We make laboratory instruments and sell them to hospital, pharmaceutical and university laboratories, where staff still move samples between tubes and microplates by hand.
We need a bench-top liquid handling workstation with an eight-tip pipetting arm and a second arm that carries plates, and expect to sell 150 a year.

1. At least 24 microplates within reach of both arms: ANSI/SLAS footprint 127.76 x 85.48 mm, wells 9 mm apart, deep-well plates up to 44 mm high.
2. Plate racks lift out without tools and go back to the same place.
3. It stands on a bench 2.2 m wide and 0.9 m deep that carries 250 kg.
4. Up to 1,000 microlitres a tip, set in steps of 0.5 microlitre or finer.
5. Each tip moves up and down by itself, by at least 180 mm, and meets a well within 1 mm of its middle.
6. The tips space themselves evenly, from 9 mm to at least 30 mm apart, for tube racks.
7. No consumables per transfer. Tips are cleaned on the machine with system liquid at up to 2 bar.
8. Each tip finds the liquid's surface.
9. The plate arm carries 0.4 kg and sets a plate down lengthways or crossways.
10. Either arm crosses the deck in 3 s.
11. It runs unattended overnight; a missed move must be noticed.
12. One stop control cuts every drive, and a raised plate must not come down.
13. Mains 230 V, at most 500 W; RS-232 to the customer's computer.
14. Rooms up to 80% humidity, salt splashes, wiping with mild detergent. A technician changes tips and syringes with hand tools.

This is a premium product: reliability sells it, though price is compared. We have machining, sheet metal, painting, electronics and assembly under one roof, and regular suppliers of castings, mouldings, extrusions, gears, plating, glass and motion parts.

The designer's answer:

**What the brief asks of the frame and the drives**

1. **Loads.** The plate arm's column, head and hand come to about 2.1 kg by my estimate. With the 0.4 kg plate that is 2.5 x 9.81 = 25 N to lift. The pipetting arm should weigh about 9 kg, and sets the X drive.

2. **The deck stays still and the arms move.** A moving deck 1.9 m long would need nearly twice its length, and the bench has 2.2 m. So one X beam spans 1,844 mm between two uprights, and both arms run on it. They cannot pass each other. Each travels 1,604 mm, and reaches its far end only when the other stands aside.

3. **Each arm is held at both ends.** An arm carried by the beam alone would be simpler. But its rollers stand 115 mm apart and its nose 578 mm in front of their track, so 0.05 mm of roller play becomes 0.05 x 578 / 115 = 0.25 mm at the nose. A roller at the nose therefore runs on a 4 mm shaft in a front bar.

4. **Beam and base.** The beam is an aluminium extrusion 239 mm high. Its 5 mm back wall alone (I = 5 x 239³ / 12 = 5.7 million mm⁴) would sag 0.06 mm under both arms, 175 N at mid-span. The base is welded steel tube, 70 x 40 x 4 with cross members of 60 x 40 x 3, on four feet.

**Eight tips at 9 mm**

5. **Motors at the rear.** A 22 mm servomotor cannot ride on a channel 9 mm thick. Eight motors stand behind the arm on a grid of about 23.5 mm and turn eight 5 mm square shafts. In each channel a brass pinion slides along its shaft and drives a hollow aluminium rack rod, with the tube in its bore. Force: 12 mNm x 14 / 6.25 mm = 27 N, about 20 N after losses.

6. **Spacing by lazy tongs.** Eight Y drives would give free spacing, but add six motors and belts, for which an arm 110 mm wide has no room. Instead one belt moves the first channel and another the last, and phosphor bronze links keep the gaps equal from 9 to 38 mm. Pin play adds up along the tongs, so pins are sorted to 0.005 mm. Ball bushings are thicker than a channel, so every second block is turned round and its bushings lie in its neighbours' wide holes.

7. **Syringes in the housing, not on the arm.** A syringe with its stepper takes 45 mm of width. Eight stand in the top housing, and FEP tubes run to the tips through a conduit. Bore 6.5 mm gives 33.2 mm², and a 2 mm lead at 200 steps a turn gives 0.33 microlitre a step. A three-port valve fills, doses, or flushes pump liquid straight to the tip.

8. **Fixed steel tips.** They are washed, so nothing is thrown away. An acetal holder insulates each from its rod, and two four-channel capacitance converters on the arm sense the liquid.

**Reaching every plate with one hand**

9. **Ten carriers, three plates each.** Carriers stand every 150 mm, six steps of a 25 mm pin grid. That leaves 22 mm between plates, and an open finger with its pad needs 17. A hole and a slot locate each carrier on the pins.

10. **The hand turns 270 degrees.** The plate sits 120 mm in front of the column. For the rear site the column would have to stand at y = 141, but the sled carries it no further than 95. So the hand turns round and takes that plate from the front. It then hangs over the middle site, so the fingers are cranked down and leave 48 mm under the hand, 4 more than a deep-well plate.

11. **Lift and grip.** The lift motor gives 17 mNm x 29 / 9 mm = 55 N, about 40 N after losses, against 25 N. A spring-applied brake has to hold 25 x 9 / 29 = 7.8 mNm at the motor; its torque is still to be specified. The jaws press with 10 N each; at a friction of 0.5 that holds 10 N, against the plate's 3.9 N. Without current the 76:1 gearhead alone might let the plate slip, so the grip motor has a spring-applied brake too. The press puts 2 x 10 x 4.5 / 76 = 1.2 mNm on the motor's shaft, and the brake holds 3. The controller lets it fall in before a plate is lifted. I allow 24 mm for its length, which the supplier's drawing must confirm; so the hand is 59 mm tall, where 35 would do without a brake.

**Drives, wiring and stopping**

12. **X drive.** 50 mNm x 10 / 10 mm = 50 N, about 40 N after losses. On 9.3 kg, with the motor's rotor left out, that is 4.3 m/s², so 0.8 m/s is reached in 0.19 s.

13. **Boards ride on the arms.** The pipetting arm has eleven motors; wiring each back to the housing would fill a large chain. One bus cable per arm runs in an 18 mm energy chain inside the beam.

14. **Stop.** The latching button opens two relays in series, while the logic stays live. Every axis motor, steppers included, has an encoder.

**Making, at 150 a year**

- Extruded: beam, uprights, front bar, fascia, tip rods. The beam alone uses 277 m a year.
- Moulded in acetal: 280 deck pins and 40 plate locators a machine, 42,000 and 6,000 a year.
- Laser-cut and folded: covers, housing, carriers. Deck in 3 mm stainless 304 for salt splashes. Edges of the large outer sheets are broken by 0.3 mm.
- Milled from plate or bar: carriages, arm end plates, sled, head. No casting tool pays at one or two a machine.
- Turned or hobbed: pinions, column, tip fittings.
- Sawn and welded: the base. The uprights' seats are milled afterwards, since welding pulls the frame.
- Bought: motors, ball bushings, track rollers, jaw guides, belts, syringes, valves, pump, supply.

**Assembly and service**

1. Weld and machine the base; fit feet, fascia, deck and skirts.
2. Dowel and bolt the uprights, each with a ledge for the beam.
3. Build both arms at the bench, slide them onto the beam from its two ends, then fit rack and chains.
4. Lower the beam onto the ledges, dowel and bolt it.
5. Fit front bar and shield, then the housing with its diluters. Connect cables and hoses, and lead the tubes through the hood and down the rods, while the back is open. Then close hood, back wall and side covers.
6. Set the nose rollers onto their track, place the carriers, home and teach.

A tip comes off with its nut while a spanner holds the seat. A syringe unscrews through the housing's window.

**Check against the brief**

- 24 plates for both arms: met, 27. The gripper reaches all 30, but the tips stop at x = 742 and reach only five columns of wells on the tenth carrier.
- Racks without tools: met, they lift off their pins and return with 0.1 mm of play either way.
- Bench: 1,993 mm wide and 782 deep over the screw heads. That leaves 207 and 118 mm for guard, plugs and hoses; whether they fit isn't shown until the guard is drawn. Mass to be checked. My mass budget is 206 kg; adding up the pieces gives an estimated 222 kg. The guard still to come, about 1.25 m² of 5 mm acrylic at 7.4 kg plus its frame, brings that to some 232. Only 18 kg are then left under 250, and 30 plates of 0.4 kg take 12 of them; weigh the first machine with its guard on.
- 1,000 microlitres: met at the syringe's rated volume, with little to spare. At a bore of exactly 6.5 mm it takes 30.1 mm of travel, and the carriage has 31, which leaves 29 microlitres for the air gap. Step 0.33 microlitre against 0.5: met.
- Tip stroke: met, 210 mm against 180.
- Tip within 1 mm: missed if all plays add up, and to be tested. At the bottom of its travel a tip hangs 344 mm below its block, and 0.08 mm of rod play along the arm becomes about 0.22 mm either way, the 0.1 mm across it about 0.28 mm. The tongs add an estimated 0.3 mm on the middle tips, and the plate has 0.25 mm of play a side on its carrier. With 0.1 mm at the carrier's pins that is 0.87 mm along the arm and 0.63 across it, 1.07 together. Before release the carriers need springs that push each plate against its locators.
- Spacing: met, 9 to 38 mm against 9 to 30.
- Washing at 2 bar and level sensing: to be tested.
- Plate of 0.4 kg: met by calculation. The hand can set it down both ways round, but these carriers locate plates lengthways only; a crossways site needs a holder of its own, which isn't in the model yet.
- Crossing: met, 1,604 / 800 + 0.19 = 2.2 s against 3; a ramp twice as long would still give 2.4 s.
- Missed moves: encoders on all axes; to be proved in overnight runs.
- Stop: drives cut, lift and grip braked. The grip's brake holds 3 mNm against the 1.2 that the press needs, and the lift's must hold 7.8; the hold on a raised plate is to be tested.
- Power: 17 A x 24 V = 408 W, about 465 W from the mains at an assumed 88% efficiency, with every motor at its rating. Not shown yet: 500 W needs 82%, which the supply's data sheet must confirm, and short peaks must be worked out from the axes' current limits and measured.
- RS-232: met, by a D-sub 9 socket in the back.
- Humidity, splashes and detergent: to be tested. The X rack is bare C45 steel and needs plating or rust-proof grease first.
- Hand tools: met, a tip needs a 7 mm spanner and a syringe none.
- Cost: not costed.
- Guarding: not solved. The front is open for 434 mm between deck and bar, where a hand can meet an arm at 0.8 m/s. Before release an interlocked guard must close the front and the open ends before the uprights, with the gripper's travel kept inside it, and also the tips' sensing leads, which hang out past the left end at the wash station; the risk assessment must decide whether it also stays locked until the arms stand still. The model does not have these changes yet: it lacks the guard, and still has the gripper's unrestricted travel and the leads that hang out.

Weak spots:
- The front bar sags about 0.1 mm with 40 N from one nose roller at its middle.
- The deck pins' press fit is close to the scatter of moulding and laser cutting; I expect about one loose pin a deck, so the shanks need crush ribs before release.
- The X motor's bridge is estimated at 137 °C against a limit of 150, and must be measured; if it runs hotter, the board needs a heat sink.

design.py (build123d, millimetres) builds the pieces and their assembly, and ends with product, the parts list, where each made piece names the folder of its shop programs. Its other words: bodies: what moves as one, the first standing still; joins: how the copies of a body hold; joints: a tree, each at 0 in the pose drawn; stops: copies that meet at the end of a range; loops: pins that close a linkage; couples: gears, screws, belts and cables; cables: drawn only; order: each copy with the way it comes from, and how far; show: about six seconds of the product at work; yearly: how many are made in a year; spec: the ratings, loads, sizes and flows of such a product; drives: what moves each axis; tools: tool points with their payload; tolerances: datums, sizes and fits that matter, by piece. Part 1 of 6:

FILE: design.py
"""Two-metre liquid handling workstation: a deck of plate carriers, an eight-tip pipetting arm (LiHa)
a plate gripper arm (RoMa) and eight syringe diluters."""

import math
from functools import cache

from build123d import *


LEFT, RIGHT, FORE, AFT, DOWN, UP = (-1, 0, 0), (1, 0, 0), (0, -1, 0), (0, 1, 0), (0, 0, -1), (0, 0, 1)
BOTH = (-1, 1)
CUT = Mode.SUBTRACT
PITCH = {2: 0.4, 2.5: 0.45, 3: 0.5, 4: 0.7, 5: 0.8, 6: 1, 8: 1.25, 10: 1.5}
CLEAR = {2: 2.4, 2.5: 2.9, 3: 3.4, 4: 4.5, 5: 5.5, 8: 9}
SHEET, LEAD_IN, GROMMET_D, HARNESS_D = 1.5, 0.4, 14, 23
EDGE_BREAK = 0.3  # brushed onto the cut edges of the large outer sheets
CLINCH_D, STUD_D = 4.2, 4  # holes for self-clinching nuts and standoffs M3, and studs M4
PORT, PORT_PITCH, PORT_THREAD = 6.35, 0.907, 7  # 1/4-28 UNF flat-bottomed fluid port

# ---------------------------------------------------------------- Base and deck
FRONT, BACK, TOP = -390, 390, 812
DECK_Z, DECK_T, DECK_X, DECK_FRONT = 100, 3, 956, -369.5
TUBE_W, TUBE_H, TUBE_WALL = 40, 70, 4  # welded base of rectangular tube
CROSS_H, CROSS_WALL = 60, 3
BASE_TOP = DECK_Z - DECK_T
BASE_Z = BASE_TOP - TUBE_H
BASE_FRONT, BASE_BACK = -365, 388
RAIL_X = DECK_X - TUBE_W
FASCIA_Z, FASCIA_KNEE, FASCIA_CROWN = 22, 79, -374
SKIRT_T = 2
FOOT_Y, FOOT_NUT_H = (-290, 265), 8
BASE_EARTH = (280, 62)
GRID, PIN_COLUMNS = 25, 70  # 70 pins bound the 69 places of the deck grid
PIN_ROWS = (-288, -154, 28, 166)
PIN_D, PIN_H, PIN_SEAT, PIN_PRESS = 6, 5, 5, 0.1  # each pin's shank is pressed into the deck up to its shoulder
CROSS_X = [(k - 2.5) * 350 for k in range(6)]
DECK_SCREW_X = (-890, -445, 0, 445, 890)
FASCIA_SCREW_X = (-800, -270, 270, 800)
SKIRT_SCREWS = [(-300, 62), (80, 62)]

# ---------------------------------------------------------------- Uprights, X beam and front bar
POST_IN, POST_W, POST_FRONT, POST_TOP = 922, 36, 130, 604
POST_X, POST_OUT = POST_IN + POST_W / 2, POST_IN + POST_W
POST_WALL, POST_NOSE, POST_WEB, POST_LEAD_IN = 5, 9, 14, 1.5  # hollow extrusion with two screw ports
POST_WEBS = (170, 240, 317.5, 358)
POST_BOLT_Y = POST_WEBS[::3]
POST_Z = BASE_TOP - 1  # the uprights' seats are milled into the welded base
DOWEL_D, DOWEL_PRESS, DOWEL_SLIP, FOOT_DOWEL_L, BEAM_DOWEL_L, DOWEL_IN = 6, 5.98, 6.03, 16, 50, 12
LEDGE_W, LEDGE_H, LEDGE_L = 20, 18, 100
SPACER_L = 35
SPACERS = [(y, z) for y in (205, 337) for z in (160, 540)]
WALL_SCREW_Z, WALL_SCREW_X = (150, 350, 550), (-600, 0, 600)
BEAM_FRONT, BEAM_WEB, BEAM_BACK = 218, 307, 330
BEAM_Z, BEAM_SHELF, BEAM_ROOF, BEAM_WALL, LINER_T = 365, 437, 596, 5, 1
BEAM_PORTS = [(POST_WEBS[1], 375), (POST_WEBS[2], 375), (POST_WEBS[2], 592)]
BEAM_DOWELS = [(POST_WEBS[1], 391), (POST_WEBS[2], 578)]
LEDGE_SCREWS = [(y, BEAM_Z - LEDGE_H / 2) for y in POST_WEBS[1:3]]
TRACK_D, TRACK_Y, TRACK_Z, TRACK_LIP, LAND_W = 10, 226, (440, 590), 2, 4
X_MODULE, X_TEETH, X_MOTOR_Y = 1, 20, 261  # rack drive of both arms
RACK_L, RACK_W, RACK_H = 1780, 15, 10
RACK_LINE = X_MOTOR_Y + X_MODULE * X_TEETH / 2
RACK_SCREWS = [(x, RACK_LINE + 7.5) for x in range(-750, 751, 250)]
HOME_X, HOME_Y = 850, 239
CHAIN_W, CHAIN_H, CHAIN_R, CHAIN_LINK, CHAIN_LINKS, CHAIN_Y = 18.2, 19.3, 38, 20, 47, 295.5  # an energy chain for each arm
CHAIN_X, CHAIN_END_L, CHAIN_END_T, CHAIN_HOLES = 52, 24, 2.5, (6, 18)  # where the chains leave their fixed ends; holes counted from there
CHAIN_Z = (BEAM_SHELF + CHAIN_H / 2, BEAM_SHELF + CHAIN_H / 2 + 2 * CHAIN_R)
CHAIN_SCREWS = [(s * (CHAIN_X - x), CHAIN_Y) for s in BOTH for x in CHAIN_HOLES]
BUS_HOLES, BUS_HOLE_D, BUS_WAY, BUS_WAY_D = [(260, 352), (300, 352)], 24, (0, 451), 25  # in the floor and the beam; the plugs pass them
BUFFER_D, BUFFER_L, BUFFER_LONG, BUFFER_AT = 15, 10, 15, (210, 468)
LOWER_BUFFER_AT = (BUFFER_AT[0], 451)  # each upright has a second buffer
BUFFER_RECESS = 19  # a sunk buffer has room to bulge
BAR_X, BAR_FRONT, BAR_BACK, BAR_Z, BAR_TOP = 945, -385, -357, 534, 619
BAR_GROOVES, BAR_GROOVE_STEP = 8, 9.5
BAR_PORTS = [(-363, 545), (-363, 608)]
SHIELD_Y, SHIELD_T, SHIELD_TOP, SHIELD_SUNK = -372, 5, 833, 12
SHIELD_SCREWS = [(x, BAR_TOP - 5) for x in range(-875, 876, 350)]
BRACKET_T, BRACKET_Z, BRACKET_TOP = 3, 400, 634
BRACKET_SCREWS = [(932, z) for z in (420, 500, 580)]

# ---------------------------------------------------------------- Top housing
HOUSE_X, FLOOR_T = POST_OUT - 0.5, 2
FLOOR_Z, ROOF_Z, HOUSE_BACK = POST_TOP + FLOOR_T, TOP - SHEET, BACK - SHEET
WINDOW_X, WINDOW_Z, CENTRE_X = 180, (642, 761), 220
BULKHEAD_X, BULKHEAD_FLANGE = 204, 22
BULKHEAD_SCREWS = [(s * 192, y) for s in BOTH for y in (175, 350)]
CENTRE_SCREWS = [(s * 192, z) for s in BOTH for z in (FLOOR_Z + 18, ROOF_Z - 18)]
PANEL_FLANGE, PANEL_SCREW_Y, PANEL_SCREW_X = 22, 143, (252, 522, 900)
ROOF_KNOBS = [(-PANEL_SCREW_X[0], PANEL_SCREW_Y), BULKHEAD_SCREWS[0], (PANEL_SCREW_X[0], PANEL_SCREW_Y), (PANEL_SCREW_X[1], PANEL_SCREW_Y)]
PANEL_SCREWS = [(s * x, PANEL_SCREW_Y) for s in BOTH for x in PANEL_SCREW_X]
FLOOR_SCREWS = [(x, 262) for x in (-820, -420, 320, 820)]
HOOD_LIP, HOOD_SCREWS = 24, [(x, TOP - 14) for x in (-900, -450, 0, 450, 900)]
MAINS_EARTH, BONDING, HOOD_EARTH, PANEL_EARTH = (850, 350), (900, 280), (880, 220), (800, PANEL_SCREW_Y)  # earth studs
CONTROL_X, LAMP_Z, BUTTON_Z = 935, 736, (708, 678)
ARCH_FOOT = (-116, 215)
INLET_AT, HOST_AT, HOSE_AT = (860, 680), (480, 680), (-760, 680)  # sockets and hose way in the back
SUPPLY_AT, CONTROLLER_AT, PUMP_AT = (700, 262.5), (450, 270), (-625, 350)
SUPPLY_HOLES, SUPPLY_LIFT, TERMINALS = [(x, y) for x in (-25, 25) for y in (-75, 75)], 15, [(x, 100) for x in (40, 30, 20, -40, -30)]
PUMP_HOLES, PUMP_PORTS, PUMP_H = [(-45, 0), (45, 0)], [(-26, 0), (-6, 10), (-6, -10)], 70
MANIFOLD_AT, MANIFOLD_HOLES, MANIFOLD_W, MANIFOLD_H = [(-525, 350), (-450, 350)], [(-11, -11), (11, 11)], 32, 23
TRAY_X, TRAY_Y, TRAY_H, TRAY_FLOOR, TRAY_WALL = (-700, -390), (316, 384), 18, 7, 4  # pump and manifolds stand in it
TRAY_TOP, TRAY_DRAIN, TRAY_OUTLET_Z = FLOOR_Z + TRAY_H, (-410, 350), 545
FLOOR_DRAINS = [(x, 350) for x in (-800, -300, -120, 120)]  # in the left and the middle bay
BOARD_T, STANDOFF_L = 1.6, 10
DRIVE_BOARD, CONTROLLER_BOARD, BOARD_EDGE = (100, 70), (160, 110), 5  # tip and diluter boards have the drive board's size
AXIS_PLUGS, BUS_PLUGS = (-30, -10, 10, 30), (-26, 26)  # along the lower and upper edge; the tip board's level plug lies between the bus plugs
PLUG_PEG_D, PLUG_PEG_STEP, PLUG_PEG_EDGE = 1.65, 7.8, 3  # pegs of the X motor's plug, a JST S08B-PUDSS of 3 A
STEPPER_PLUGS = (-29, -7)  # along the diluter board's lower edge: valve and plunger
CONTROLLER_PLUGS = {"supply": 62, "host": 38, "pump": 18, "liha": -4, "roma": -30, "diluters": -56}  # along the controller's rear edge
PANEL_PLUGS = (20, 35, 50)  # along its front edge: lamp, start and stop button

# ---------------------------------------------------------------- Diluters
DILUTER_STEP, STROKE, LEAD = 45, 30, 2
PLUNGER_RANGE = (-STROKE - 1, 0.5)  # with overtravel beyond the home switch and the stroke
DILUTER_X = [(k - 3.5) * DILUTER_STEP for k in range(8)]
DILUTER_W, DILUTER_FACE, DILUTER_BACK, DILUTER_Z, DILUTER_TOP = 44, 158, 286, 636, 766
SYRINGE_Y, DILUTER_ROD_Y, LEAD_Y = 147, 168, 193
VALVE_Z, VALVE_D, VALVE_L, VALVE_MOTOR_L, VALVE_HOLES = 748, 26, 22, 46, (-8.5, 8.5)
VALVE_PORTS, PLUG_LEGS = (45, -45, 180), (45, 90, 180)  # inlet, tip and syringe; the legs of the plug's passage
VALVE_FILL, VALVE_DOSE, VALVE_WASH = 0, 135, 225
NOSE_Z, NOSE_H, NOSE_W = 675, 8, 10
GUIDE_H, ROD_HOLDER_Z, ROD_HOLDER_T, ROD_HOLDER_SCREWS = 38, 716, 8, (-8, 8)
LEAD_HOLE, LEAD_HOLE_D, LEAD_SLOT = (14, 218), 8, 4.5  # a slot lets the lead in with its plug on
TAIL_W, MAGNET_AT, MAGNET_D, MAGNET_T, MAGNET_SEAT = 14, (220, NOSE_Z + 11), 4, 2, 3.9  # the carriage's magnet faces the home switch on the board
STEPPER_HOLES = [(-13, -13), (13, 13)]
DILUTER_BOARD_AT = (249, 705)
BAY_Y, BAY_L, BAY_W, BAY_WALL = 245, 350, 40, 3
DILUTER_SCREWS = [(12, BAY_Y - 10), (12, BAY_Y + 10)]
BAY_SCREWS = [(-135, BAY_Y), (135, BAY_Y)]

# ---------------------------------------------------------------- Carriers and wash station
CARRIER_X = [-600 + 6 * GRID * k for k in range(10)]
CARRIER_W, CARRIER_FRONT, CARRIER_BACK, CARRIER_H, CARRIER_T, CARRIER_FOOT = 146, -300, 108, 66, 2, 22
PLATE_L, PLATE_W, PLATE_H, WELL_STEP = 127.76, 85.48, 14.4, 9  # ANSI/SLAS microplate
SITE_STEP, FIRST_LOCATOR = 118, -274
SITE_Y = [FIRST_LOCATOR + SITE_STEP * (k + 0.5) for k in range(3)]
LOCATORS = [((-1) ** (k + 1), FIRST_LOCATOR + SITE_STEP * k) for k in range(4)]
PLATE_PLAY, PIN_PLAY, CARRIER_PIN_X = 0.25, 0.2, -GRID / 2
LOCATOR_X, LOCATOR_T, LOCATOR_PEGS, PEG_D = PLATE_L / 2 + PLATE_PLAY, 4, (-20, -4), 3
WASH_X, WASH_W, WASH_FRONT, WASH_BACK, WASH_H, DRAIN_H = -850, 28, -280, 110, 80, 13

# ---------------------------------------------------------------- Both arms; x counts from the arm's middle
LIHA_X, ROMA_X = -850, 316
ARM_IN, SIDE_T, COVER_T, ARM_TOP = 50, 4, 1, 621
ARM_OUT = ARM_IN + SIDE_T + COVER_T
LIHA_Z, ROMA_Z = 438, 472
NOSE_Y, FRONT_PLATE_Y, COVER_BACK = -352, -340, 128
REAR_PLATE_Y, CARRIAGE_Y, UNDER_HOUSE = (134, 142), (205, 215), 600
FRONT_PLATE_TOP, CARRIAGE_Z, TONGUE_Z = 614, 444, 476
FRONT_SCREW_Z, REAR_SCREW_Z, CARRIAGE_SCREW_Z = (486, 548, 604), (505, 560), (490, 540, 591)
EDGE_THREAD = 9.5  # depth of the M4 threads in the plates' edges
COVER_SCREWS = [(y, z) for y in (-322, 98) for z in (500, 592)]
NOSE_SCREWS = [(-25, 606), (25, 606), (25, 541)]
ROLLER_X, ROLLER_D, ROLLER_W, ROLLER_REACH, ECCENTRIC = 40, 30, 14, 17.5, 1
ROLLER_Z = (TRACK_Z[0] + ROLLER_REACH, TRACK_Z[1] - ROLLER_REACH)
NOSE_ROLLER_Z, NOSE_ROLLER_D, NOSE_SPACER, NOSE_SETTING = 575, 16, 7, 3
WIRE_D = 4  # the nose rollers' track in the front bar
WIRE_AT = (NOSE_Y - NOSE_SPACER - 2.5, NOSE_ROLLER_Z - NOSE_ROLLER_D / 2 - WIRE_D / 2 - 0.02)
CARRIAGE_WINDOW, STUD_HOLE = (30, 480), 8.1  # the window's half width and lower edge
ARM_SOCKETS, CHAIN_ARM_T = [(s * 40, CHAIN_Z[1]) for s in (1, -1)], 2  # where the bus cables of LiHa and RoMa plug in
CHAIN_ARM_Z = CHAIN_Z[1] - CHAIN_H / 2
CHAIN_ARM_SCREWS = [(x, CHAIN_ARM_Z - 11) for x, _ in ARM_SOCKETS]
X_MOUNT_Z, X_MOUNT_T, X_MOUNT_W = 457, 8, 30
X_MOUNT_SCREWS = [(s * 8, X_MOUNT_Z + X_MOUNT_T / 2) for s in BOTH]
X_MOTOR_HOLES = [(a * 9.2, b * 9.2) for a in BOTH for b in BOTH]
SERVO_D, SERVO_L, SERVO_PILOT, SERVO_HOLES = 22, 58, 14, [(0, -9.5), (0, 9.5)]
BELT_X, BELT_Z, BELT_W, BELT_T, PULLEY_R = 38, 577, 6, 0.8, 6.11  # GT2 belts on 20-tooth pulleys
PULLEY_Y, IDLER_Y = 167, -329
Y_MOUNT_Z, Y_MOUNT_T, Y_MOUNT_SCREW_Y, BELT_TAKE_UP = 561, 8, (-14, 14), 4
IDLER_MOUNT_Z, IDLER_SCREW_X = (560, 570), (-4.5, 4.5)
CLAMP_SCREW_X, CLAMP_GRIP_Y, CLAMP_H, CLAMP_SCREW_Z = (12, 21), 25, 15, (-5.2, 5.2)
CLAMP_FOOT, CLAMP_TOE = 4, 7.5  # the foot's thickness and inner end
BEARING_SINK, BEARING_SEAT, SHAFT_FLAT = 0.4, 8.99, 0.5  # N7 for 684 bearings
SHAFT_W, COUPLING_Y, COUPLING_L = 5, 120, 18
BAR_SEAT, BUSH_L, BUSH_PRESS = 6, 15, 0.04
Y_STOPS = (FRONT_PLATE_Y + BUFFER_L, REAR_PLATE_Y[0] - BUFFER_LONG)
LIHA_END, BUFFER_STROKE = Y_STOPS[1] - CLAMP_FOOT, 5  # the last channel's back at its stop, and the room for a long buffer to give
Y_HOMES = {"liha": LIHA_END + BUFFER_STROKE, "roma": Y_STOPS[1] + BUFFER_STROKE}  # the faces of the Y home switches

# ---------------------------------------------------------------- Pipetting arm
TIPS, TIP_STEP, TIP_SPREAD, TIP_RANGE = 8, 9, 38, (-200, 10)
BLOCK_Z, BLOCK_X, BLOCK_H, LID_T = 528, 26, 76, 1.5
BLOCK_BACK, BLOCK_FACE = -TIP_STEP / 2, TIP_STEP / 2 - LID_T  # closed up, the channels touch at the pitch of the wells
TIP_Y = LIHA_END + BLOCK_BACK - (TIPS - 1) * TIP_SPREAD
TIP_MODULE, TIP_TEETH = 0.5, 25
ROD_PLAY, ROD_BAND = 0.08, 0.03  # between block and lid, before the hard coat takes 0.025 of it; the rod's thickness is held to plus or minus the band
ROD_W, ROD_T, ROD_BORE = 12, 2 * BLOCK_FACE - ROD_PLAY, 3.3
ROD_Z, ROD_TOP = BLOCK_Z - BLOCK_H - TIP_RANGE[1], BLOCK_Z + BLOCK_H - TIP_RANGE[0]
SHAFT_X = ROD_W / 2 - TIP_MODULE + TIP_MODULE * TIP_TEETH / 2
LEVELS = [(k - 1.5) * 15 * math.pi * TIP_MODULE for k in range(4)]  # the shafts lie 15 rack teeth apart
SHAFTS = [((-1) ** k * SHAFT_X, BLOCK_Z + LEVELS[k // 2]) for k in range(TIPS)]
GUIDE_D, GUIDE_X, GUIDE_Z = 8, 16, 65
BUSHING_D, BUSHING_L, BUSHING_SEAT = 15, 17, 14.9  # LM8SUU ball bushing
GUIDE_PLAY = 0.005  # at most: the bushings are matched to their bars, since their length alone keeps a channel from nodding
DRAG_Z = 48
LIHA_BARS = [(a * GUIDE_X, BLOCK_Z + b * GUIDE_Z) for a in BOTH for b in BOTH]
LID_SCREWS = [(21, 24), (21, -24), (-21, -48)]
EAR_X, LINK_L, LINK_W, LINK_T = 28.5, 22, 7.6, 1
PIVOT_D, RIVET_D, TONG_PLAY = 4, 2.5, 0.005  # the pins are sorted to the reamed eyes: the play adds up along the tongs
LINK_ANGLE = math.degrees(math.asin(TIP_STEP / 2 / LINK_L))
HOLDER_L, TIP_NUT_L, TIP_END, SENSE_RING_T, SPIGOT_L = 24, 14, 308, 1, 6
TIP_HEX, TIP_HEX_H, NIPPLE_L, FINE_PITCH, COLLAR_D, COLLAR_L = 7, 4, 7.5, 0.75, 5, 4.25
SENSE_Z = ROD_Z - TIP_HEX_H - HOLDER_L - SENSE_RING_T
TIP_TOP = SENSE_Z - TIP_HEX_H - NIPPLE_L
LIHA_BOARDS_AT = [(y, 505) for y in (-230, -105, 20)]
TUBE_POST_Y, TUBE_POST_TOP, TUBE_POST_T, TUBE_POST_FOOT, ARCH_END = -150, 704, 3, 24, (-84, -172)
POST_BLOCK_Y, POST_BLOCK_Z, POST_BLOCK_W, POST_BLOCK_L = TUBE_POST_Y + 14, 598, 21, 32
TUBE_POST_SCREWS = [(x, POST_BLOCK_Y) for x in (-45, -33)]
POST_BLOCK_SCREWS = [(POST_BLOCK_Y + s * 10, 606) for s in BOTH]
SENSE_HOLE = (-150, 456)
WEB_T, WEB_SLOT, WEB_SCREW_X = 2, 9, (-45, -15, 15, 45)

# ---------------------------------------------------------------- Gripper arm
COLUMN_X, COLUMN_Y, COLUMN_D, COLUMN_BORE, STEADY_X = -7, -140, 16, 9, 17
SLED_X, SLED_Y, SLED_Z, SLED_TOP, TURRET_X, TURRET_TOP = (-49, 26), 24, 500, 603, -22, 628
ROMA_BAR_D, ROMA_BAR_BORE, ROMA_BARS = 20, 14, [(-32, 517), (-32, 586)]
ROMA_BAR_SEAT, ROMA_BAR_L = 19.95, REAR_PLATE_Y[1] - NOSE_Y  # pressed into both end plates, the bars also brace the arm
SLED_BUSHING_D, SLED_BUSHING_L = 28, 30  # KH2030 ball bushing
HEAD_LEAD_Y = -43
LIFT_MODULE, LIFT_TEETH, LIFT_W, LIFT_RANGE = 1, 18, 17, (-257, 3)
LIFT_SHAFT = (COLUMN_X - COLUMN_D / 2 + LIFT_MODULE - LIFT_MODULE * LIFT_TEETH / 2, 549)
YOKE_Z, YOKE_T = TURRET_TOP - LIFT_RANGE[0], 10
MAST_AT, MAST_D, MAST_THREAD, MAST_TOP, MAST_ARM, MAST_ARM_T = (18, -17.5), 8, 12, 818, 91, 3
HEAD_TOP, HEAD_PLATE_T, HEAD_Z, HEAD_X, HEAD_Y = SLED_Z - LIFT_RANGE[1], 14, 433, (-47, 28), 20
HEAD_LEAD_Z, TURN_LEAD_Z, HAND_LEAD_Z = 464, 472, 410
HEAD_SCREWS = [(x, s * 15.5) for x in (-41, 22) for s in BOTH]
TURN_MODULE, TURN_TEETH, TURN_RANGE = 0.5, (22, 78), (-90, 180)
STOP_PIN_D, STOP_PIN_L, STOP_PIN_R, STOP_PIN_SEAT = 4, 14, 25, 3.98
TURN_MOTOR_X = COLUMN_X - TURN_MODULE * sum(TURN_TEETH) / 2
HAND_TOP, HAND_Z, HAND_X, HAND_Y, HAND_FLANGE, NECK_X, NECK_Y = 422, 363, 43, 25.5, 8, 23, 22  # tall enough for the grip motor's brake
LEAD_D, LEAD_WAY, MOTOR_SOCKET = 4, 9, (4, 3, 8)  # the head's leads end in JST SH plugs of 7 x 2.8, which pass the column and the head
SLIDE_Y, SLIDE_L, SLIDE_W, SLIDE_H, SLIDE_SCREWS = 14.5, 70, 7, 4.8, (-30, 15, 30)  # MGN7H miniature ball guide
RUNNER_L, RUNNER_W, RUNNER_H, RUNNER_HOLES = 30.8, 17, 8, [(a * 6.5, b * 6) for a in BOTH for b in BOTH]
JAW_MODULE, JAW_TEETH, JAW_W, JAW_H, JAW_TAIL = 0.5, 18, 20, 8, -30.5
JAW_LINE = JAW_MODULE * JAW_TEETH / 2
JAW_Y, JAW_Z = JAW_LINE - JAW_MODULE + JAW_W / 2, HAND_Z - RUNNER_H - JAW_H
SOLE_X, SOLE_T, SOLE_Z, SOLE_SCREWS = 30.5, 1, JAW_Z - 2, [(s * 22.5, HAND_Z + HAND_FLANGE / 2) for s in BOTH]
GRIP_RANGE, GRIP_NOW, GRIP_REACH, FINGER_T, FINGER_Z = (58, 140), 90, 120, 8, 302  # cranked so low, the fingers keep the hand above a deep-well plate
PAD_L, PAD_H, PAD_T, PAD_SPAN, TOE_IN = 10, 7, 3, 64, 0.2
FINGER_X = GRIP_NOW / 2 + PAD_T
RUNNER_X = (GRIP_NOW - sum(GRIP_RANGE) / 2) / 2
JAW_STOP = (GRIP_RANGE[1] - GRIP_RANGE[0]) / 4 + RUNNER_L / 2 + 2.75
ROMA_BOARDS_AT = [(y, 520) for y in (-105, 20)]


# ================================================================ Features that many pieces share
def plane(way, level):
    """A sketch plane across that way: its points are (y, z), (x, z) or (x, y)."""
    return Plane.YZ.offset(level) if way[0] else Plane.XZ.offset(-level) if way[1] else Plane.XY.offset(level)


def on(way, level, points):
    """Places at points of that plane, whose z looks the way given."""
    flat = plane(way, level)
    return [Plane(flat.from_local_coords(p), flat.x_dir, way).location for p in points]


def about(centre, points):
    return [(centre[0] + a, centre[1] + b) for a, b in points]


def middle(span):
    return sum(span) / 2


def polar(radius, angle):
    return radius * math.cos(math.radians(angle)), radius * math.sin(math.radians(angle))


def corners(size):
    """The four fixing holes of a circuit board."""
    return [(a * (size[0] / 2 - BOARD_EDGE), b * (size[1] / 2 - BOARD_EDGE)) for a in BOTH for b in BOTH]


def block(xs, ys, zs, mode=Mode.ADD):
    with Locations((sum(xs) / 2, sum(ys) / 2, sum(zs) / 2)):
        Box(*(abs(b - a) for a, b in (xs, ys, zs)), mode=mode)


def prism(way, span, points, mode=Mode.ADD, radius=0):
    """A polygon extruded between two levels."""
    with BuildSketch(plane(way, min(span))) as sketch:
        Polygon(*points, align=None)
        if radius:
            fillet(sketch.vertices(), radius)
    extrude(sketch.sketch, abs(span[1] - span[0]), dir=[abs(v) for v in way], mode=mode)


def window(way, span, us, vs, radius, mode=CUT):
    """A rectangle with round corners, between two levels."""
    prism(way, span, [(us[0], vs[0]), (us[1], vs[0]), (us[1], vs[1]), (us[0], vs[1])], mode, radius)


def spin(profile, mode=Mode.ADD):
    """A profile of (radius, z) revolved about z."""
    with BuildSketch(Plane.XZ) as sketch:
        Polygon(*profile, align=None)
    revolve(sketch.sketch, Axis.Z, mode=mode)


def bosses(places, d, height):
    with Locations(*places):
        Cylinder(d / 2, height, align=(Align.CENTER, Align.CENTER, Align.MIN))


def holes(places, d, depth):
    with Locations(*places):
        Cylinder(d / 2, depth, align=(Align.CENTER, Align.CENTER, Align.MAX), mode=CUT)


def seats(places, d, depth):
    """Bores that fit, with a lead-in."""
    with Locations(*places):
        Cone(d / 2 - LEAD_IN, d / 2 + LEAD_IN, 2 * LEAD_IN, align=(Align.CENTER, Align.CENTER, Align.MAX), mode=CUT)
    holes(places, d, depth)


def pin_holes(places, d, depth):
    """Blind seats for dowels that are pressed in so deep."""
    seats(places, d, depth + 0.5)
    holes(places, round(d) - 0.3, depth + 1.5)


def tapped(places, d, depth, pitch=None):
    """Blind threads; the core hole goes three pitches deeper."""
    pitch = pitch or PITCH[d]
    holes(places, d, depth)
    holes(places, d - pitch, depth + 3 * pitch)


def countersunk(places, d, depth):
    """For ISO 10642 screws."""
    with Locations(*places):
        Cone(0, 1.125 * d, 1.125 * d, align=(Align.CENTER, Align.CENTER, Align.MAX), mode=CUT)
    holes(places, CLEAR[d], depth)


def counterbored(places, d, depth):
    holes(places, CLEAR[d], depth)
    holes(places, 2 * d + 0.5, d + 0.5)


def flange(start, end, out, up, height, t):
    """A square bend of inside radius t and its leg. start to end is the sharp outer corner, out the way there along the face."""
    start, run = Vector(start), Vector(end) - Vector(start)
    with BuildSketch(Plane(start, out, Vector(out).cross(Vector(up)))) as sketch:
        with BuildLine():
            CenterArc((-2 * t, 2 * t), 2 * t, -90, 90)
            Polyline((0, 2 * t), (0, height), (-t, height), (-t, 2 * t))
            CenterArc((-2 * t, 2 * t), t, -90, 90)
            Line((-2 * t, t), (-2 * t, 0))
        make_face()
    extrude(sketch.sketch, run.length, dir=run.normalized())


def brushed_flange(start, end, out, up, height, t):
    """A flange with the edges of both its ends broken, for the open corners of a tray."""
    with BuildPart() as leg:
        flange(start, end, out, up, height, t)
        ends = leg.faces().filter_by(Axis(start, Vector(end) - Vector(start)))
        chamfer([edge for edge in ends.edges() if edge.length > t + EDGE_BREAK], EDGE_BREAK)
    add(leg.part)


def tray(up, level, us, vs, heights, t, fold=flange):
    """A sheet with its outer face at level, and flanges of those heights at its low and high u, then its low and high v."""
    flat = plane(up, level)
    u0, u1, v0, v1 = (edge + way * 2 * t * bool(h) for edge, way, h in zip((*us, *vs), (1, -1, 1, -1), heights))
    window(up, (level, level + t * sum(up)), (u0, u1), (v0, v1), 0, Mode.ADD)
    edges = [((us[0], v0), (us[0], v1), -flat.x_dir), ((us[1], v0), (us[1], v1), flat.x_dir),
             ((u0, vs[0]), (u1, vs[0]), -flat.y_dir), ((u0, vs[1]), (u1, vs[1]), flat.y_dir)]
    for (a, b, out), height in zip(edges, heights):
        if height:
            fold(flat.from_local_coords(a), flat.from_local_coords(b), out, up, height, t)


def break_edges(sheet, t):
    """Along a sheet's outline and windows, on both faces. The cut faces are those no wider than the sheet is thick."""
    faces = sheet.faces()
    cut = faces.filter_by(lambda face: 2 * face.area < t * face.outer_wire().length)
    skin = set((faces - cut).edges())
    chamfer([edge for edge in cut.edges() if edge in skin], EDGE_BREAK)


def box_tube(way, span, w, h, wall):
    with BuildSketch(plane(way, span[0])) as sketch:
        RectangleRounded(w, h, 1.5 * wall)
        RectangleRounded(w - 2 * wall, h - 2 * wall, 0.5 * wall, mode=CUT)
    extrude(sketch.sketch, span[1] - span[0], dir=way)


def hexagon(across, span, mode=Mode.ADD):
    with BuildSketch(Plane.XY.offset(span[0])) as sketch:
        RegularPolygon(across / 2, 6, major_radius=False)
    extrude(sketch.sketch, span[1] - span[0], mode=mode)


BACKLASH = 0.08  # in modules


def gear(module, teeth, span):
    """Involute teeth of 20 degrees about z, one of them on +x."""
    pitch, angle = module * teeth / 2, math.radians(20)
    base, tip, root = pitch * math.cos(angle), pitch + module, pitch - 1.25 * module
    start = max(base, root)

    def flank(r, middle, side):
        roll = math.acos(min(base / r, 1))
        turn = middle + side * ((math.pi / 2 - BACKLASH) / teeth + math.tan(angle) - angle - math.tan(roll) + roll)
        return r * math.cos(turn), r * math.sin(turn)

    with BuildSketch(Plane.XY.offset(span[0])) as sketch:
        with BuildLine():
            for k in range(teeth):
                middle, after = (2 * math.pi * n / teeth for n in (k, k + 1))
                for side in BOTH:
                    ThreePointArc(*(flank(r, middle, side) for r in (start, (start + tip) / 2, tip)))
                    if root < start:
                        Line(flank(root, middle, side), flank(start, middle, side))
                Line(flank(tip, middle, -1), flank(tip, middle, 1))
                Line(flank(root, middle, 1), flank(root, after, -1))
        make_face()
    extrude(sketch.sketch, span[1] - span[0])


def rack_gaps(module, first, last):
    """The comb that cuts a rack's gaps number first to last, as (along, height over the pitch line); gap 0 lies at 0."""
    slope, half = math.tan(math.radians(20)), math.pi * module / 4
    gap = [(-half - module * slope, module), (-half + 1.25 * module * slope, -1.25 * module)]
    gap += [(-s, h) for s, h in gap[::-1]]
    comb = [(k * math.pi * module + s, h) for k in range(first, last + 1) for s, h in gap]
    return [*comb, (comb[-1][0], 2 * module), (comb[0][0], 2 * module)]


ORIGIN = [(0, 0)]


# ================================================================ Base and deck
RAIL_Y = (BASE_FRONT + TUBE_W / 2, BASE_BACK - TUBE_W / 2)
RAIL_Z = BASE_Z + TUBE_H / 2
DECK_SCREWS = [(x, y) for y in RAIL_Y for x in DECK_SCREW_X]
PINS = [((k - (PIN_COLUMNS - 1) / 2) * GRID, y) for y in PIN_ROWS for k in range(PIN_COLUMNS)]
POST_SEATED = [(POST_X - DECK_X + TUBE_W / 2, y) for y in POST_WEBS]  # on the end rail: bolt, two dowels, bolt


def long_rail():
    box_tube(RIGHT, (-RAIL_X, RAIL_X), TUBE_W, TUBE_H, TUBE_WALL)
    holes(on(UP, TUBE_H / 2, [(x, 0) for x in DECK_SCREW_X]), 4, TUBE_WALL)


@cache
def make_front_rail():
    with BuildPart() as rail:
        long_rail()
        holes(on(DOWN, -TUBE_H / 2, [(x, 0) for x in FASCIA_SCREW_X]), 4, TUBE_WALL)
    return rail.part


@cache
def make_rear_rail():
    with BuildPart() as rail:
        long_rail()
        holes(on(AFT, TUBE_W / 2, [(x, 0) for x in WALL_SCREW_X]), 4, TUBE_WALL)
    return rail.part


def end_rail(side):
    with BuildPart() as rail:
        box_tube(AFT, (BASE_FRONT, BASE_BACK), TUBE_W, TUBE_H, TUBE_WALL)
        bolts, seat = POST_SEATED[::3], POST_Z - RAIL_Z
        block((-TUBE_W, TUBE_W), (POST_FRONT - 1, BASE_BACK), (seat, TUBE_H), CUT)
        holes(on(UP, seat, bolts), CLEAR[8], TUBE_WALL)
        seats(on(UP, seat, POST_SEATED[1:3]), DOWEL_SLIP, TUBE_WALL)
        holes(on(DOWN, -TUBE_H / 2, bolts), 16, TUBE_WALL)  # for the key
        holes(on(DOWN, -TUBE_H / 2, [(0, y) for y in FOOT_Y]), 11, TUBE_WALL)
        holes(on(RIGHT, TUBE_W / 2, [(y, z - RAIL_Z) for y, z in SKIRT_SCREWS + [BASE_EARTH] * (side > 0)]), 4, TUBE_WALL)
        if side < 0:
            mirror(about=Plane.YZ, mode=Mode.REPLACE)
    return rail.part


@cache
def make_cross_rail():
    with BuildPart() as rail:
        box_tube(AFT, (BASE_FRONT + TUBE_W, BASE_BACK - TUBE_W), TUBE_W, CROSS_H, CROSS_WALL)
        holes(on(DOWN, -CROSS_H / 2, ORIGIN), 6, CROSS_WALL)  # vent
    return rail.part


@cache
def make_deck_pin():
    with BuildPart() as pin:
        with BuildSketch():
            Circle(PIN_D / 2)
        extrude(amount=PIN_H, taper=1)
        fillet(pin.faces().sort_by(Axis.Z)[-1].edges(), 1.5)
        r, low = (PIN_SEAT + PIN_PRESS) / 2, 0.2 - DECK_T
        spin([(0, low), (r - 0.3, low), (r, low + 0.5), (r, 0), (0, 0)])
        with BuildSketch(Plane.XY.offset(low)):  # it is cored from below
            Circle(1.1)
        extrude(amount=6, taper=1, mode=CUT)
    return pin.part


@cache
def make_deck(brushed=True):
    with BuildPart() as deck:
        half = [(DECK_X - 0.2, DECK_FRONT), (DECK_X - 0.2, POST_FRONT - 0.5), (POST_IN - 0.5, POST_FRONT - 0.5), (POST_IN - 0.5, BASE_BACK - 0.5)]
        prism(UP, (-DECK_T, 0), half + [(-x, y) for x, y in half[::-1]], radius=1.5)
        if brushed:
            break_edges(deck, DECK_T)
        holes(on(UP, 0, PINS), PIN_SEAT, DECK_T)
        countersunk(on(UP, 0, DECK_SCREWS), 4, DECK_T)
    return deck.part


@cache
def make_fascia():
    with BuildPart() as fascia:
        wall, seam, lip = 4, DECK_FRONT - 0.5, RAIL_Y[0] + 10
        with BuildSketch(plane(RIGHT, -DECK_X)) as section:
            Polygon((FRONT, FASCIA_Z), (lip, FASCIA_Z), (lip, BASE_Z), (FRONT + wall, BASE_Z), (FRONT + wall, FASCIA_KNEE - 1),
                    (FASCIA_CROWN, BASE_TOP - 3), (BASE_FRONT - 1, BASE_TOP - 3), (BASE_FRONT - 1, BASE_TOP), (seam, BASE_TOP),
                    (seam, DECK_Z), (FASCIA_CROWN, DECK_Z), (FRONT, FASCIA_KNEE), align=None)
            fillet([v for v in section.vertices() if v.X < FRONT + 0.1 or v.Y > DECK_Z - 0.1 and v.X < seam - 1], 3)
        extrude(amount=2 * DECK_X)
        holes(on(DOWN, FASCIA_Z, [(x, RAIL_Y[0]) for x in FASCIA_SCREW_X]), CLEAR[4], BASE_Z - FASCIA_Z)
    return fascia.part


@cache
def make_skirt(brushed=True):
    with BuildPart() as skirt:
        end = POST_FRONT - 0.5
        prism(RIGHT, (0, SKIRT_T), [(FRONT, FASCIA_Z), (end, FASCIA_Z), (end, DECK_Z), (FASCIA_CROWN, DECK_Z), (FRONT, FASCIA_KNEE)], radius=3)
        if brushed:
            break_edges(skirt, SKIRT_T)
        holes(on(RIGHT, SKIRT_T, SKIRT_SCREWS), CLEAR[4], SKIRT_T)
    return skirt.part


# ================================================================ Uprights, X beam and front bar
def upright(side):
    with BuildPart() as post:
        half = POST_W / 2
        with BuildSketch(plane(UP, POST_Z)):
            with Locations((0, (POST_FRONT + BASE_BACK) / 2)):
                RectangleRounded(POST_W, BASE_BACK - POST_FRONT, 1)
            walls = [POST_FRONT + POST_NOSE, *(y + s * POST_WEB / 2 for y in POST_WEBS for s in BOTH), BASE_BACK - POST_NOSE]
            for front, back in zip(walls[::2], walls[1::2]):
                with Locations((0, (front + back) / 2)):
                    RectangleRounded(POST_W - 2 * POST_WALL, back - front, 2, mode=CUT)
            with Locations(*[(0, y) for y in POST_BOLT_Y]):
                Circle(6.8 / 2, mode=CUT)
        extrude(amount=POST_TOP - POST_Z)
        prism(AFT, (POST_FRONT, BASE_BACK), [(-half, POST_TOP), (-half, POST_TOP - POST_LEAD_IN), (POST_LEAD_IN - half, POST_TOP)], CUT)  # it leads the beam in
        ports = [(0, y) for y in POST_BOLT_Y]
        holes(on(UP, POST_TOP, ports) + on(DOWN, POST_Z, ports), 8, 20)
        pin_holes(on(DOWN, POST_Z, [(0, y) for y in POST_WEBS[1:3]]), DOWEL_PRESS, DOWEL_IN)
        seats(on(RIGHT, half, BEAM_DOWELS), DOWEL_SLIP, POST_W)
        tapped(on(LEFT, -half, LEDGE_SCREWS), 5, 13)
        holes(on(RIGHT, half, BEAM_PORTS), CLEAR[8], POST_W)
        holes(on(RIGHT, half, SPACERS) + on(LEFT, -half, [BUFFER_AT, LOWER_BUFFER_AT]), 4, POST_WALL)
        holes(on(FORE, POST_FRONT, [(x - POST_X, z) for x, z in BRACKET_SCREWS]), 5, POST_NOSE)
        holes(on(AFT, BASE_BACK, [(0, z) for z in WALL_SCREW_Z]), 4, POST_NOSE)
        if side < 0:
            mirror(about=Plane.YZ, mode=Mode.REPLACE)
    return post.part


@cache
def make_beam_ledge():
    """The beam is set down on two of them, to be dowelled and bolted. Its z looks away from the upright."""
    with BuildPart() as ledge:
        half, step = LEDGE_L / 2, (POST_WEBS[2] - POST_WEBS[1]) / 2
        block((-half, half), (-LEDGE_H / 2, LEDGE_H / 2), (0, LEDGE_W))
        counterbored(on(UP, LEDGE_W, [(s * step, 0) for s in BOTH]), 5, LEDGE_W)
    return ledge.part


def side_cover(side, brushed):
    with BuildPart() as cover:
        depth = SPACER_L + SHEET
        tray(LEFT, depth, (POST_FRONT, BACK), (FASCIA_Z, TOP), (depth,) * 4, SHEET, brushed_flange if brushed else flange)
        if brushed:
            chamfer([edge for edge in cover.edges().group_by(Axis.X)[0] if edge.length > depth], EDGE_BREAK)  # the rim
        holes(on(RIGHT, depth, SPACERS), CLEAR[4], SHEET)
        if side < 0:
            mirror(about=Plane.YZ, mode=Mode.REPLACE)
    return cover.part


WALL_SCREWS = [(s * POST_X, z) for s in BOTH for z in WALL_SCREW_Z] + [(x, RAIL_Z) for x in WALL_SCREW_X]
DRAIN_OUTLETS = [(WASH_X, DECK_Z + DRAIN_H), (TRAY_DRAIN[0], TRAY_OUTLET_Z)]


@cache
def make_back_wall(brushed=True):
    with BuildPart() as wall:
        window(AFT, (0, SHEET), (-HOUSE_X, HOUSE_X), (BASE_Z, POST_TOP - 0.5), 3, Mode.ADD)
        if brushed:
            break_edges(wall, SHEET)
        holes(on(AFT, SHEET, WALL_SCREWS), CLEAR[4], SHEET)
        holes(on(AFT, SHEET, DRAIN_OUTLETS), GROMMET_D, SHEET)  # for the drain hoses
    return wall.part


@cache
def make_x_beam(rolled=True):
    """Each track lies on a milled land in the bottom of its groove, whose lips are then rolled onto it. The shelf behind the rack is the energy chains' trough."""
    with BuildPart() as beam:
        lip, low, high, gap = 2 * TRACK_Y - BEAM_FRONT, TRACK_Z[0] + TRACK_LIP, TRACK_Z[1] - TRACK_LIP, 0 if rolled else 0.1
        with BuildSketch(plane(RIGHT, -POST_IN)) as section:
            Polygon((BEAM_FRONT, BEAM_Z), (BEAM_BACK, BEAM_Z), (BEAM_BACK, POST_TOP), (BEAM_FRONT, POST_TOP), (BEAM_FRONT, high), (lip, high), (lip, BEAM_ROOF),
                    (BEAM_WEB, BEAM_ROOF), (BEAM_WEB, BEAM_SHELF), (lip, BEAM_SHELF), (lip, low), (BEAM_FRONT, low), align=None)
            fillet(section.vertices(), 0.8)
            for front, bottom, top in ((BEAM_FRONT, BEAM_Z + BEAM_WALL, BEAM_SHELF - 6), (BEAM_WEB, BEAM_SHELF, BEAM_DOWELS[1][1] - 7)):
                with Locations(((front + BEAM_BACK) / 2, (bottom + top) / 2)):
                    RectangleRounded(BEAM_BACK - front - 2 * BEAM_WALL, top - bottom, 3, mode=CUT)
            with Locations(BEAM_PORTS[1]):
                RectangleRounded(16, 16, 4)
            with Locations((POST_WEBS[1], middle((BEAM_PORTS[0][1], BEAM_DOWELS[0][1])))):
                RectangleRounded(16, 32, 4)
            with Locations(*BEAM_PORTS):
                Circle(6.8 / 2, mode=CUT)
            for z, way in zip(TRACK_Z, BOTH):
                with Locations((TRACK_Y, z - way * gap)):
                    Circle(TRACK_D / 2 + gap, mode=CUT)
                with Locations((TRACK_Y, z + way * TRACK_D / 4)):
                    Rectangle(LAND_W, TRACK_D / 2, mode=CUT)
        extrude(amount=2 * POST_IN)
        holes(on(LEFT, -POST_IN, BEAM_PORTS) + on(RIGHT, POST_IN, BEAM_PORTS), 8, 24)
        pin_holes(on(LEFT, -POST_IN, BEAM_DOWELS) + on(RIGHT, POST_IN, BEAM_DOWELS), DOWEL_PRESS, BEAM_DOWEL_L - POST_W)
        roof = POST_TOP - BEAM_ROOF
        holes(on(UP, BEAM_SHELF, RACK_SCREWS), 4, 6)
        holes(on(UP, BEAM_SHELF, CHAIN_SCREWS), 3, 6)
        holes(on(DOWN, BEAM_SHELF - 6, [(s * HOME_X, HOME_Y) for s in BOTH]), 4, 6)
        holes(on(UP, POST_TOP, RACK_SCREWS + CHAIN_SCREWS + [(s * HOME_X, HOME_Y) for s in BOTH]), 9, roof)  # for drill and key
        holes(on(UP, POST_TOP, FLOOR_SCREWS), 4, roof)
        seats(on(AFT, BEAM_BACK, [BUS_WAY]), BUS_WAY_D, BEAM_BACK - BEAM_WEB)
    return beam.part


@cache
def make_beam_liner():
    """The energy chains run along it."""
    with BuildPart() as liner:
        window(AFT, (-LINER_T, 0), (1 - POST_IN, POST_IN - 1), (BEAM_SHELF + 1, BEAM_ROOF - 1), 2, Mode.ADD)
        window(AFT, (-LINER_T, 0), (BUS_WAY[0] - BUS_WAY_D / 2, BUS_WAY[0] + BUS_WAY_D / 2), (BEAM_SHELF - 10, BUS_WAY[1] + BUS_WAY_D / 2), 8)
    return liner.part


X_GAPS = [s * (int(RACK_L / 2 / (math.pi * X_MODULE)) - 1) for s in BOTH]  # counted from the middle


@cache
def make_x_rack():
    """Its pitch line lies on x, its teeth look to -y."""
    with BuildPart() as rack:
        half, back = RACK_L / 2, RACK_W - X_MODULE
        with BuildSketch():
            teeth = [(s, -h) for s, h in rack_gaps(X_MODULE, *X_GAPS)[:-2]]
            Polygon((-half, -X_MODULE), *teeth, (half, -X_MODULE), (half, back), (-half, back), align=None)
            with Locations(*[(x, y - RACK_LINE) for x, y in RACK_SCREWS]):
                Circle(CLEAR[4] / 2, mode=CUT)
        extrude(amount=RACK_H, clean=False)
    return rack.part


def bar_bracket(side, brushed):
    with BuildPart() as bracket:
        outer, bend = BAR_X + BRACKET_T, POST_FRONT - 2 * BRACKET_T
        prism(RIGHT, (BAR_X, outer), [(BAR_FRONT, BAR_Z), (BAR_BACK, BAR_Z), (bend - 40, BRACKET_Z), (bend, BRACKET_Z), (bend, UNDER_HOUSE), (bend - 3, UNDER_HOUSE),
                                      (bend - 3, BRACKET_TOP), (BAR_BACK, BAR_TOP), (BAR_FRONT, BAR_TOP)])
        flange((outer, POST_FRONT, BRACKET_Z), (outer, POST_FRONT, UNDER_HOUSE), AFT, LEFT, outer - POST_IN - 1, BRACKET_T)
        if brushed:
            break_edges(bracket, BRACKET_T)
        holes(on(RIGHT, outer, BAR_PORTS), CLEAR[5], BRACKET_T)
        holes(on(AFT, POST_FRONT, BRACKET_SCREWS), CLEAR[5], BRACKET_T)
        if side < 0:
            mirror(about=Plane.YZ, mode=Mode.REPLACE)
    return bracket.part


@cache
def make_front_bar():
    """The arms' nose rollers run on a wire in the channel in its back, and the shield stands in the groove in its top."""
    with BuildPart() as bar:
        track, roof, depth, wall = NOSE_ROLLER_Z - NOSE_ROLLER_D / 2 - 1, NOSE_ROLLER_Z + 11, 14, 3
        centre = middle((BAR_FRONT, BAR_BACK)), middle((BAR_Z, BAR_TOP))
        with BuildSketch(plane(RIGHT, -BAR_X)):
            with Locations(centre):
                RectangleRounded(BAR_BACK - BAR_FRONT, BAR_TOP - BAR_Z, 1.5)
            with Locations((centre[0] + 0.75, centre[1])):
                RectangleRounded(BAR_BACK - BAR_FRONT - 2 * wall - 1.5, BAR_TOP - BAR_Z - 2 * wall, 1.5, mode=CUT)
            with Locations((BAR_BACK - (depth + wall) / 2, (track + roof) / 2)):
                RectangleRounded(depth + wall, roof - track + 2 * wall, 1.5)
            with Locations((BAR_BACK, (track + roof) / 2)):
                RectangleRounded(2 * depth, roof - track, 0.8, mode=CUT)
            with Locations((WIRE_AT[0], track - wall)):
                RectangleRounded(2 * WIRE_D, wall + 1, 1)
            with Locations(WIRE_AT):
                Circle(WIRE_D / 2, mode=CUT)
            with Locations((middle((SHIELD_Y - SHIELD_T / 2 - wall, BAR_BACK - 1)), BAR_TOP - 1 - (SHIELD_SUNK + wall) / 2)):
                RectangleRounded(BAR_BACK - 1 - SHIELD_Y + SHIELD_T / 2 + wall, SHIELD_SUNK + wall, 1.5)
            with Locations((SHIELD_Y + 0.25, BAR_TOP)):
                Rectangle(SHIELD_T + 0.5, 2 * SHIELD_SUNK, mode=CUT)
            with Locations(*BAR_PORTS):
                Circle(5)
                Circle(4.2 / 2, mode=CUT)
            with Locations((BAR_FRONT, centre[1])):
                with GridLocations(0, BAR_GROOVE_STEP, 1, BAR_GROOVES):
                    Circle(1.5, mode=CUT)
        extrude(amount=2 * BAR_X)
        holes(on(LEFT, -BAR_X, BAR_PORTS) + on(RIGHT, BAR_X, BAR_PORTS), 5, 15)
        holes(on(AFT, BAR_BACK, SHIELD_SCREWS), 4, BAR_BACK - SHIELD_Y)
    return bar.part


@cache
def make_shield():
    """It keeps hands from the rods and the yoke above the arms."""
    with BuildPart() as shield:
        window(AFT, (-SHIELD_T / 2, SHIELD_T / 2), (1 - BAR_X, BAR_X - 1), (BAR_TOP - SHIELD_SUNK, SHIELD_TOP), 5, Mode.ADD)
    return shield.part


# ================================================================ Top housing
CONTROLLER_HOLES = about(CONTROLLER_AT, corners(CONTROLLER_BOARD))
MANIFOLD_SCREWS = [p for at in MANIFOLD_AT for p in about(at, MANIFOLD_HOLES)]
POST_BOLTS = [(s * POST_X, y) for s in BOTH for y in POST_BOLT_Y]
SOCKET_SCREWS = about(INLET_AT, [(-20, 0), (20, 0)]) + about(HOST_AT, [(-12.5, 0), (12.5, 0)])

@cache
def make_housing_floor(brushed=True):
    """Floor and back of the housing. The sockets sit in it, so that the hood lifts off without them."""
    with BuildPart() as floor:
        tray(UP, POST_TOP, (-HOUSE_X, HOUSE_X), (POST_FRONT, HOUSE_BACK), (0, 0, 0, ROOF_Z - 2 - POST_TOP), FLOOR_T)
        for (x, z), w, h in ((INLET_AT, 28.5, 48), (HOST_AT, 19, 11)):  # IEC 60320 C14 inlet and D-sub 9
            window(AFT, (HOUSE_BACK - FLOOR_T, HOUSE_BACK), (x - w / 2, x + w / 2), (z - h / 2, z + h / 2), 1.5)
        with BuildSketch(plane(AFT, HOUSE_BACK)) as vents:
            with Locations((SUPPLY_AT[0], 680), (SUPPLY_AT[0], 755), (0, 755)):
                with GridLocations(12, 0, 10, 1):
                    SlotOverall(50, 5, rotation=90)
        extrude(vents.sketch, FLOOR_T, dir=FORE, mode=CUT)
        if brushed:
            break_edges(floor, FLOOR_T)
        for points, d in ((POST_BOLTS, CLEAR[8]), (FLOOR_SCREWS + about(SUPPLY_AT, SUPPLY_HOLES) + about(PUMP_AT, PUMP_HOLES), CLEAR[4]), (PANEL_SCREWS + BULKHEAD_SCREWS, CLEAR[3]),
                          ([MAINS_EARTH, BONDING], STUD_D), (MANIFOLD_SCREWS + CONTROLLER_HOLES, CLINCH_D), (BUS_HOLES, BUS_HOLE_D),
                          (FLOOR_DRAINS, 6), ([TRAY_DRAIN], 18)):
            holes(on(UP, FLOOR_Z, points), d, FLOOR_T)
        countersunk(on(DOWN, POST_TOP, BAY_SCREWS), 3, FLOOR_T)
        for points, d in ((HOOD_SCREWS, CLINCH_D), (SOCKET_SCREWS, CLEAR[3]), ([HOSE_AT], GROMMET_D)):
            holes(on(AFT, HOUSE_BACK, points), d, FLOOR_T)
    return floor.part


@cache
def make_hood(brushed=True):
    with BuildPart() as hood:
        tray(DOWN, TOP, (-HOUSE_X, HOUSE_X), (POST_FRONT, BACK), (0, 0, 0, HOOD_LIP), SHEET)
        if brushed:
            break_edges(hood, SHEET)
        holes(on(UP, TOP, PANEL_SCREWS + BULKHEAD_SCREWS), CLEAR[3], SHEET)
        holes(on(UP, TOP, [ARCH_FOOT]), 20.5, SHEET)
        holes(on(AFT, BACK, HOOD_SCREWS), CLEAR[3], SHEET)
        holes(on(UP, TOP, [HOOD_EARTH]), STUD_D, SHEET)
    return hood.part


def front_panel(side):
    with BuildPart() as panel:
        tray(AFT, POST_FRONT, sorted((side * (CENTRE_X + 0.5), side * HOUSE_X)), (FLOOR_Z, ROOF_Z), (12, 12, PANEL_FLANGE, PANEL_FLANGE), SHEET)
        screws = [(side * x, PANEL_SCREW_Y) for x in PANEL_SCREW_X]
        holes(on(UP, ROOF_Z, screws) + on(DOWN, FLOOR_Z, screws), CLINCH_D, SHEET)
        if side > 0:
            holes(on(DOWN, FLOOR_Z, [PANEL_EARTH]), STUD_D, SHEET)
            holes(on(FORE, POST_FRONT, [(CONTROL_X, z) for z in (LAMP_Z, *BUTTON_Z)]), 12.2, SHEET)
    return panel.part


@cache
def make_centre_panel(brushed=True):
    with BuildPart() as panel:
        window(AFT, (0, SHEET), (-CENTRE_X, CENTRE_X), (FLOOR_Z + 0.3, ROOF_Z - 0.3), 1, Mode.ADD)
        window(AFT, (0, SHEET), (-WINDOW_X, WINDOW_X), WINDOW_Z, 2)
        if brushed:
            break_edges(panel, SHEET)
        holes(on(FORE, 0, CENTRE_SCREWS), CLEAR[3], SHEET)
    return panel.part


@cache
def make_bulkhead():
    """A bead of silicone seals it to floor and back, so that no liquid gets from the pump or the diluters into the right bay."""
    with BuildPart() as bulkhead:
        half, inset = (ROOF_Z - FLOOR_Z) / 2, BULKHEAD_SCREWS[-1][0] - BULKHEAD_X
        tray(LEFT, 0, (POST_FRONT + SHEET, HOUSE_BACK - 2 * FLOOR_T), (-half, half), (BULKHEAD_FLANGE, 0, BULKHEAD_FLANGE, BULKHEAD_FLANGE), SHEET)
        window(RIGHT, (-SHEET, 0), (230, 360), (-50, 50), 15)  # way for cables and hoses
        screws = [(inset, y) for _, y in BULKHEAD_SCREWS[:2]]
        holes(on(UP, half, screws) + on(DOWN, -half, screws), CLINCH_D, SHEET)
        holes(on(FORE, POST_FRONT + SHEET, [(inset, z - FLOOR_Z - half) for _, z in CENTRE_SCREWS[:2]]), CLINCH_D, SHEET)
    return bulkhead.part


@cache
def make_drip_tray():
    """Its screws go through islands as high as its rim, and what leaks runs out at the back."""
    with BuildPart() as drip:
        window(UP, (0, TRAY_H), TRAY_X, TRAY_Y, 6, Mode.ADD)
        window(UP, (TRAY_FLOOR, TRAY_H), *[(low + TRAY_WALL, high - TRAY_WALL) for low, high in (TRAY_X, TRAY_Y)], 6)
        bosses(on(UP, 0, about(PUMP_AT, PUMP_HOLES)), 16, TRAY_H)
        for x, y in MANIFOLD_AT:
            window(UP, (0, TRAY_H), (x - MANIFOLD_W / 2, x + MANIFOLD_W / 2), (y - MANIFOLD_W / 2, y + MANIFOLD_W / 2), 2, Mode.ADD)
        holes(on(UP, TRAY_H, about(PUMP_AT, PUMP_HOLES)), CLEAR[4], TRAY_H)
        holes(on(UP, TRAY_H, MANIFOLD_SCREWS), CLEAR[3], TRAY_H)
        holes(on(DOWN, 0, [TRAY_DRAIN]), 10, TRAY_FLOOR)
    return drip.part


OUTLET_Z = 9
MANIFOLD_PORTS = on(UP, MANIFOLD_H, ORIGIN) + [Rot(0, 0, a) * on(RIGHT, MANIFOLD_W / 2, [(0, OUTLET_Z)])[0] for a in (90, 180, 270, 0)]


@cache
def make_manifold():
    """One inlet on top feeds four outlets."""
    with BuildPart() as manifold:
        half = MANIFOLD_W / 2
        window(UP, (0, MANIFOLD_H), (-half, half), (-half, half), 2, Mode.ADD)
        tapped(MANIFOLD_PORTS, PORT, PORT_THREAD, PORT_PITCH)
        holes(MANIFOLD_PORTS[:1], 2, MANIFOLD_H - OUTLET_Z)
        holes(MANIFOLD_PORTS[1:], 2, half)
        counterbored(on(UP, MANIFOLD_H, MANIFOLD_HOLES), 3, MANIFOLD_H)
    return manifold.part


def board(size):
    with BuildPart() as pcb:
        with BuildSketch():
            Rectangle(*size)
            with Locations(*corners(size)):
                Circle(3.2 / 2, mode=CUT)
        extrude(amount=BOARD_T)
    return pcb.part


@cache
def make_drive_board():
    """Four servo axes, with a current limit for each size of motor. Its bridges shed their heat into ground pours on both faces."""
    with BuildPart() as pcb:
        add(board(DRIVE_BOARD))
        holes(on(UP, BOARD_T, [(AXIS_PLUGS[-1] + side * PLUG_PEG_STEP / 2, PLUG_PEG_EDGE - DRIVE_BOARD[1] / 2) for side in (-1, 1)]), PLUG_PEG_D, BOARD_T)
    return pcb.part


@cache
def make_tip_board():
    """Four tips' servos and their level detector."""
    return board(DRIVE_BOARD)


@cache
def make_diluter_board():
    """A diluter's two steppers, their encoders and the plunger's home switch."""
    return board(DRIVE_BOARD)


@cache
def make_controller_board():
    return board(CONTROLLER_BOARD)


# ================================================================ Diluters
ROD_HOLDER_HOLES = [(x, ROD_HOLDER_Z + ROD_HOLDER_T / 2) for x in ROD_HOLDER_SCREWS]


@cache
def make_diluter_bay():
    with BuildPart() as bay:
        height = DILUTER_Z - FLOOR_Z
        box_tube(RIGHT, (-BAY_L / 2, BAY_L / 2), BAY_W, height, BAY_WALL)
        holes(on(UP, height / 2, [(at + x, y - BAY_Y) for at in DILUTER_X for x, y in DILUTER_SCREWS]), 3, BAY_WALL)
        holes(on(DOWN, -height / 2, [(x, y - BAY_Y) for x, y in BAY_SCREWS]), 3, BAY_WALL)
    return bay.part
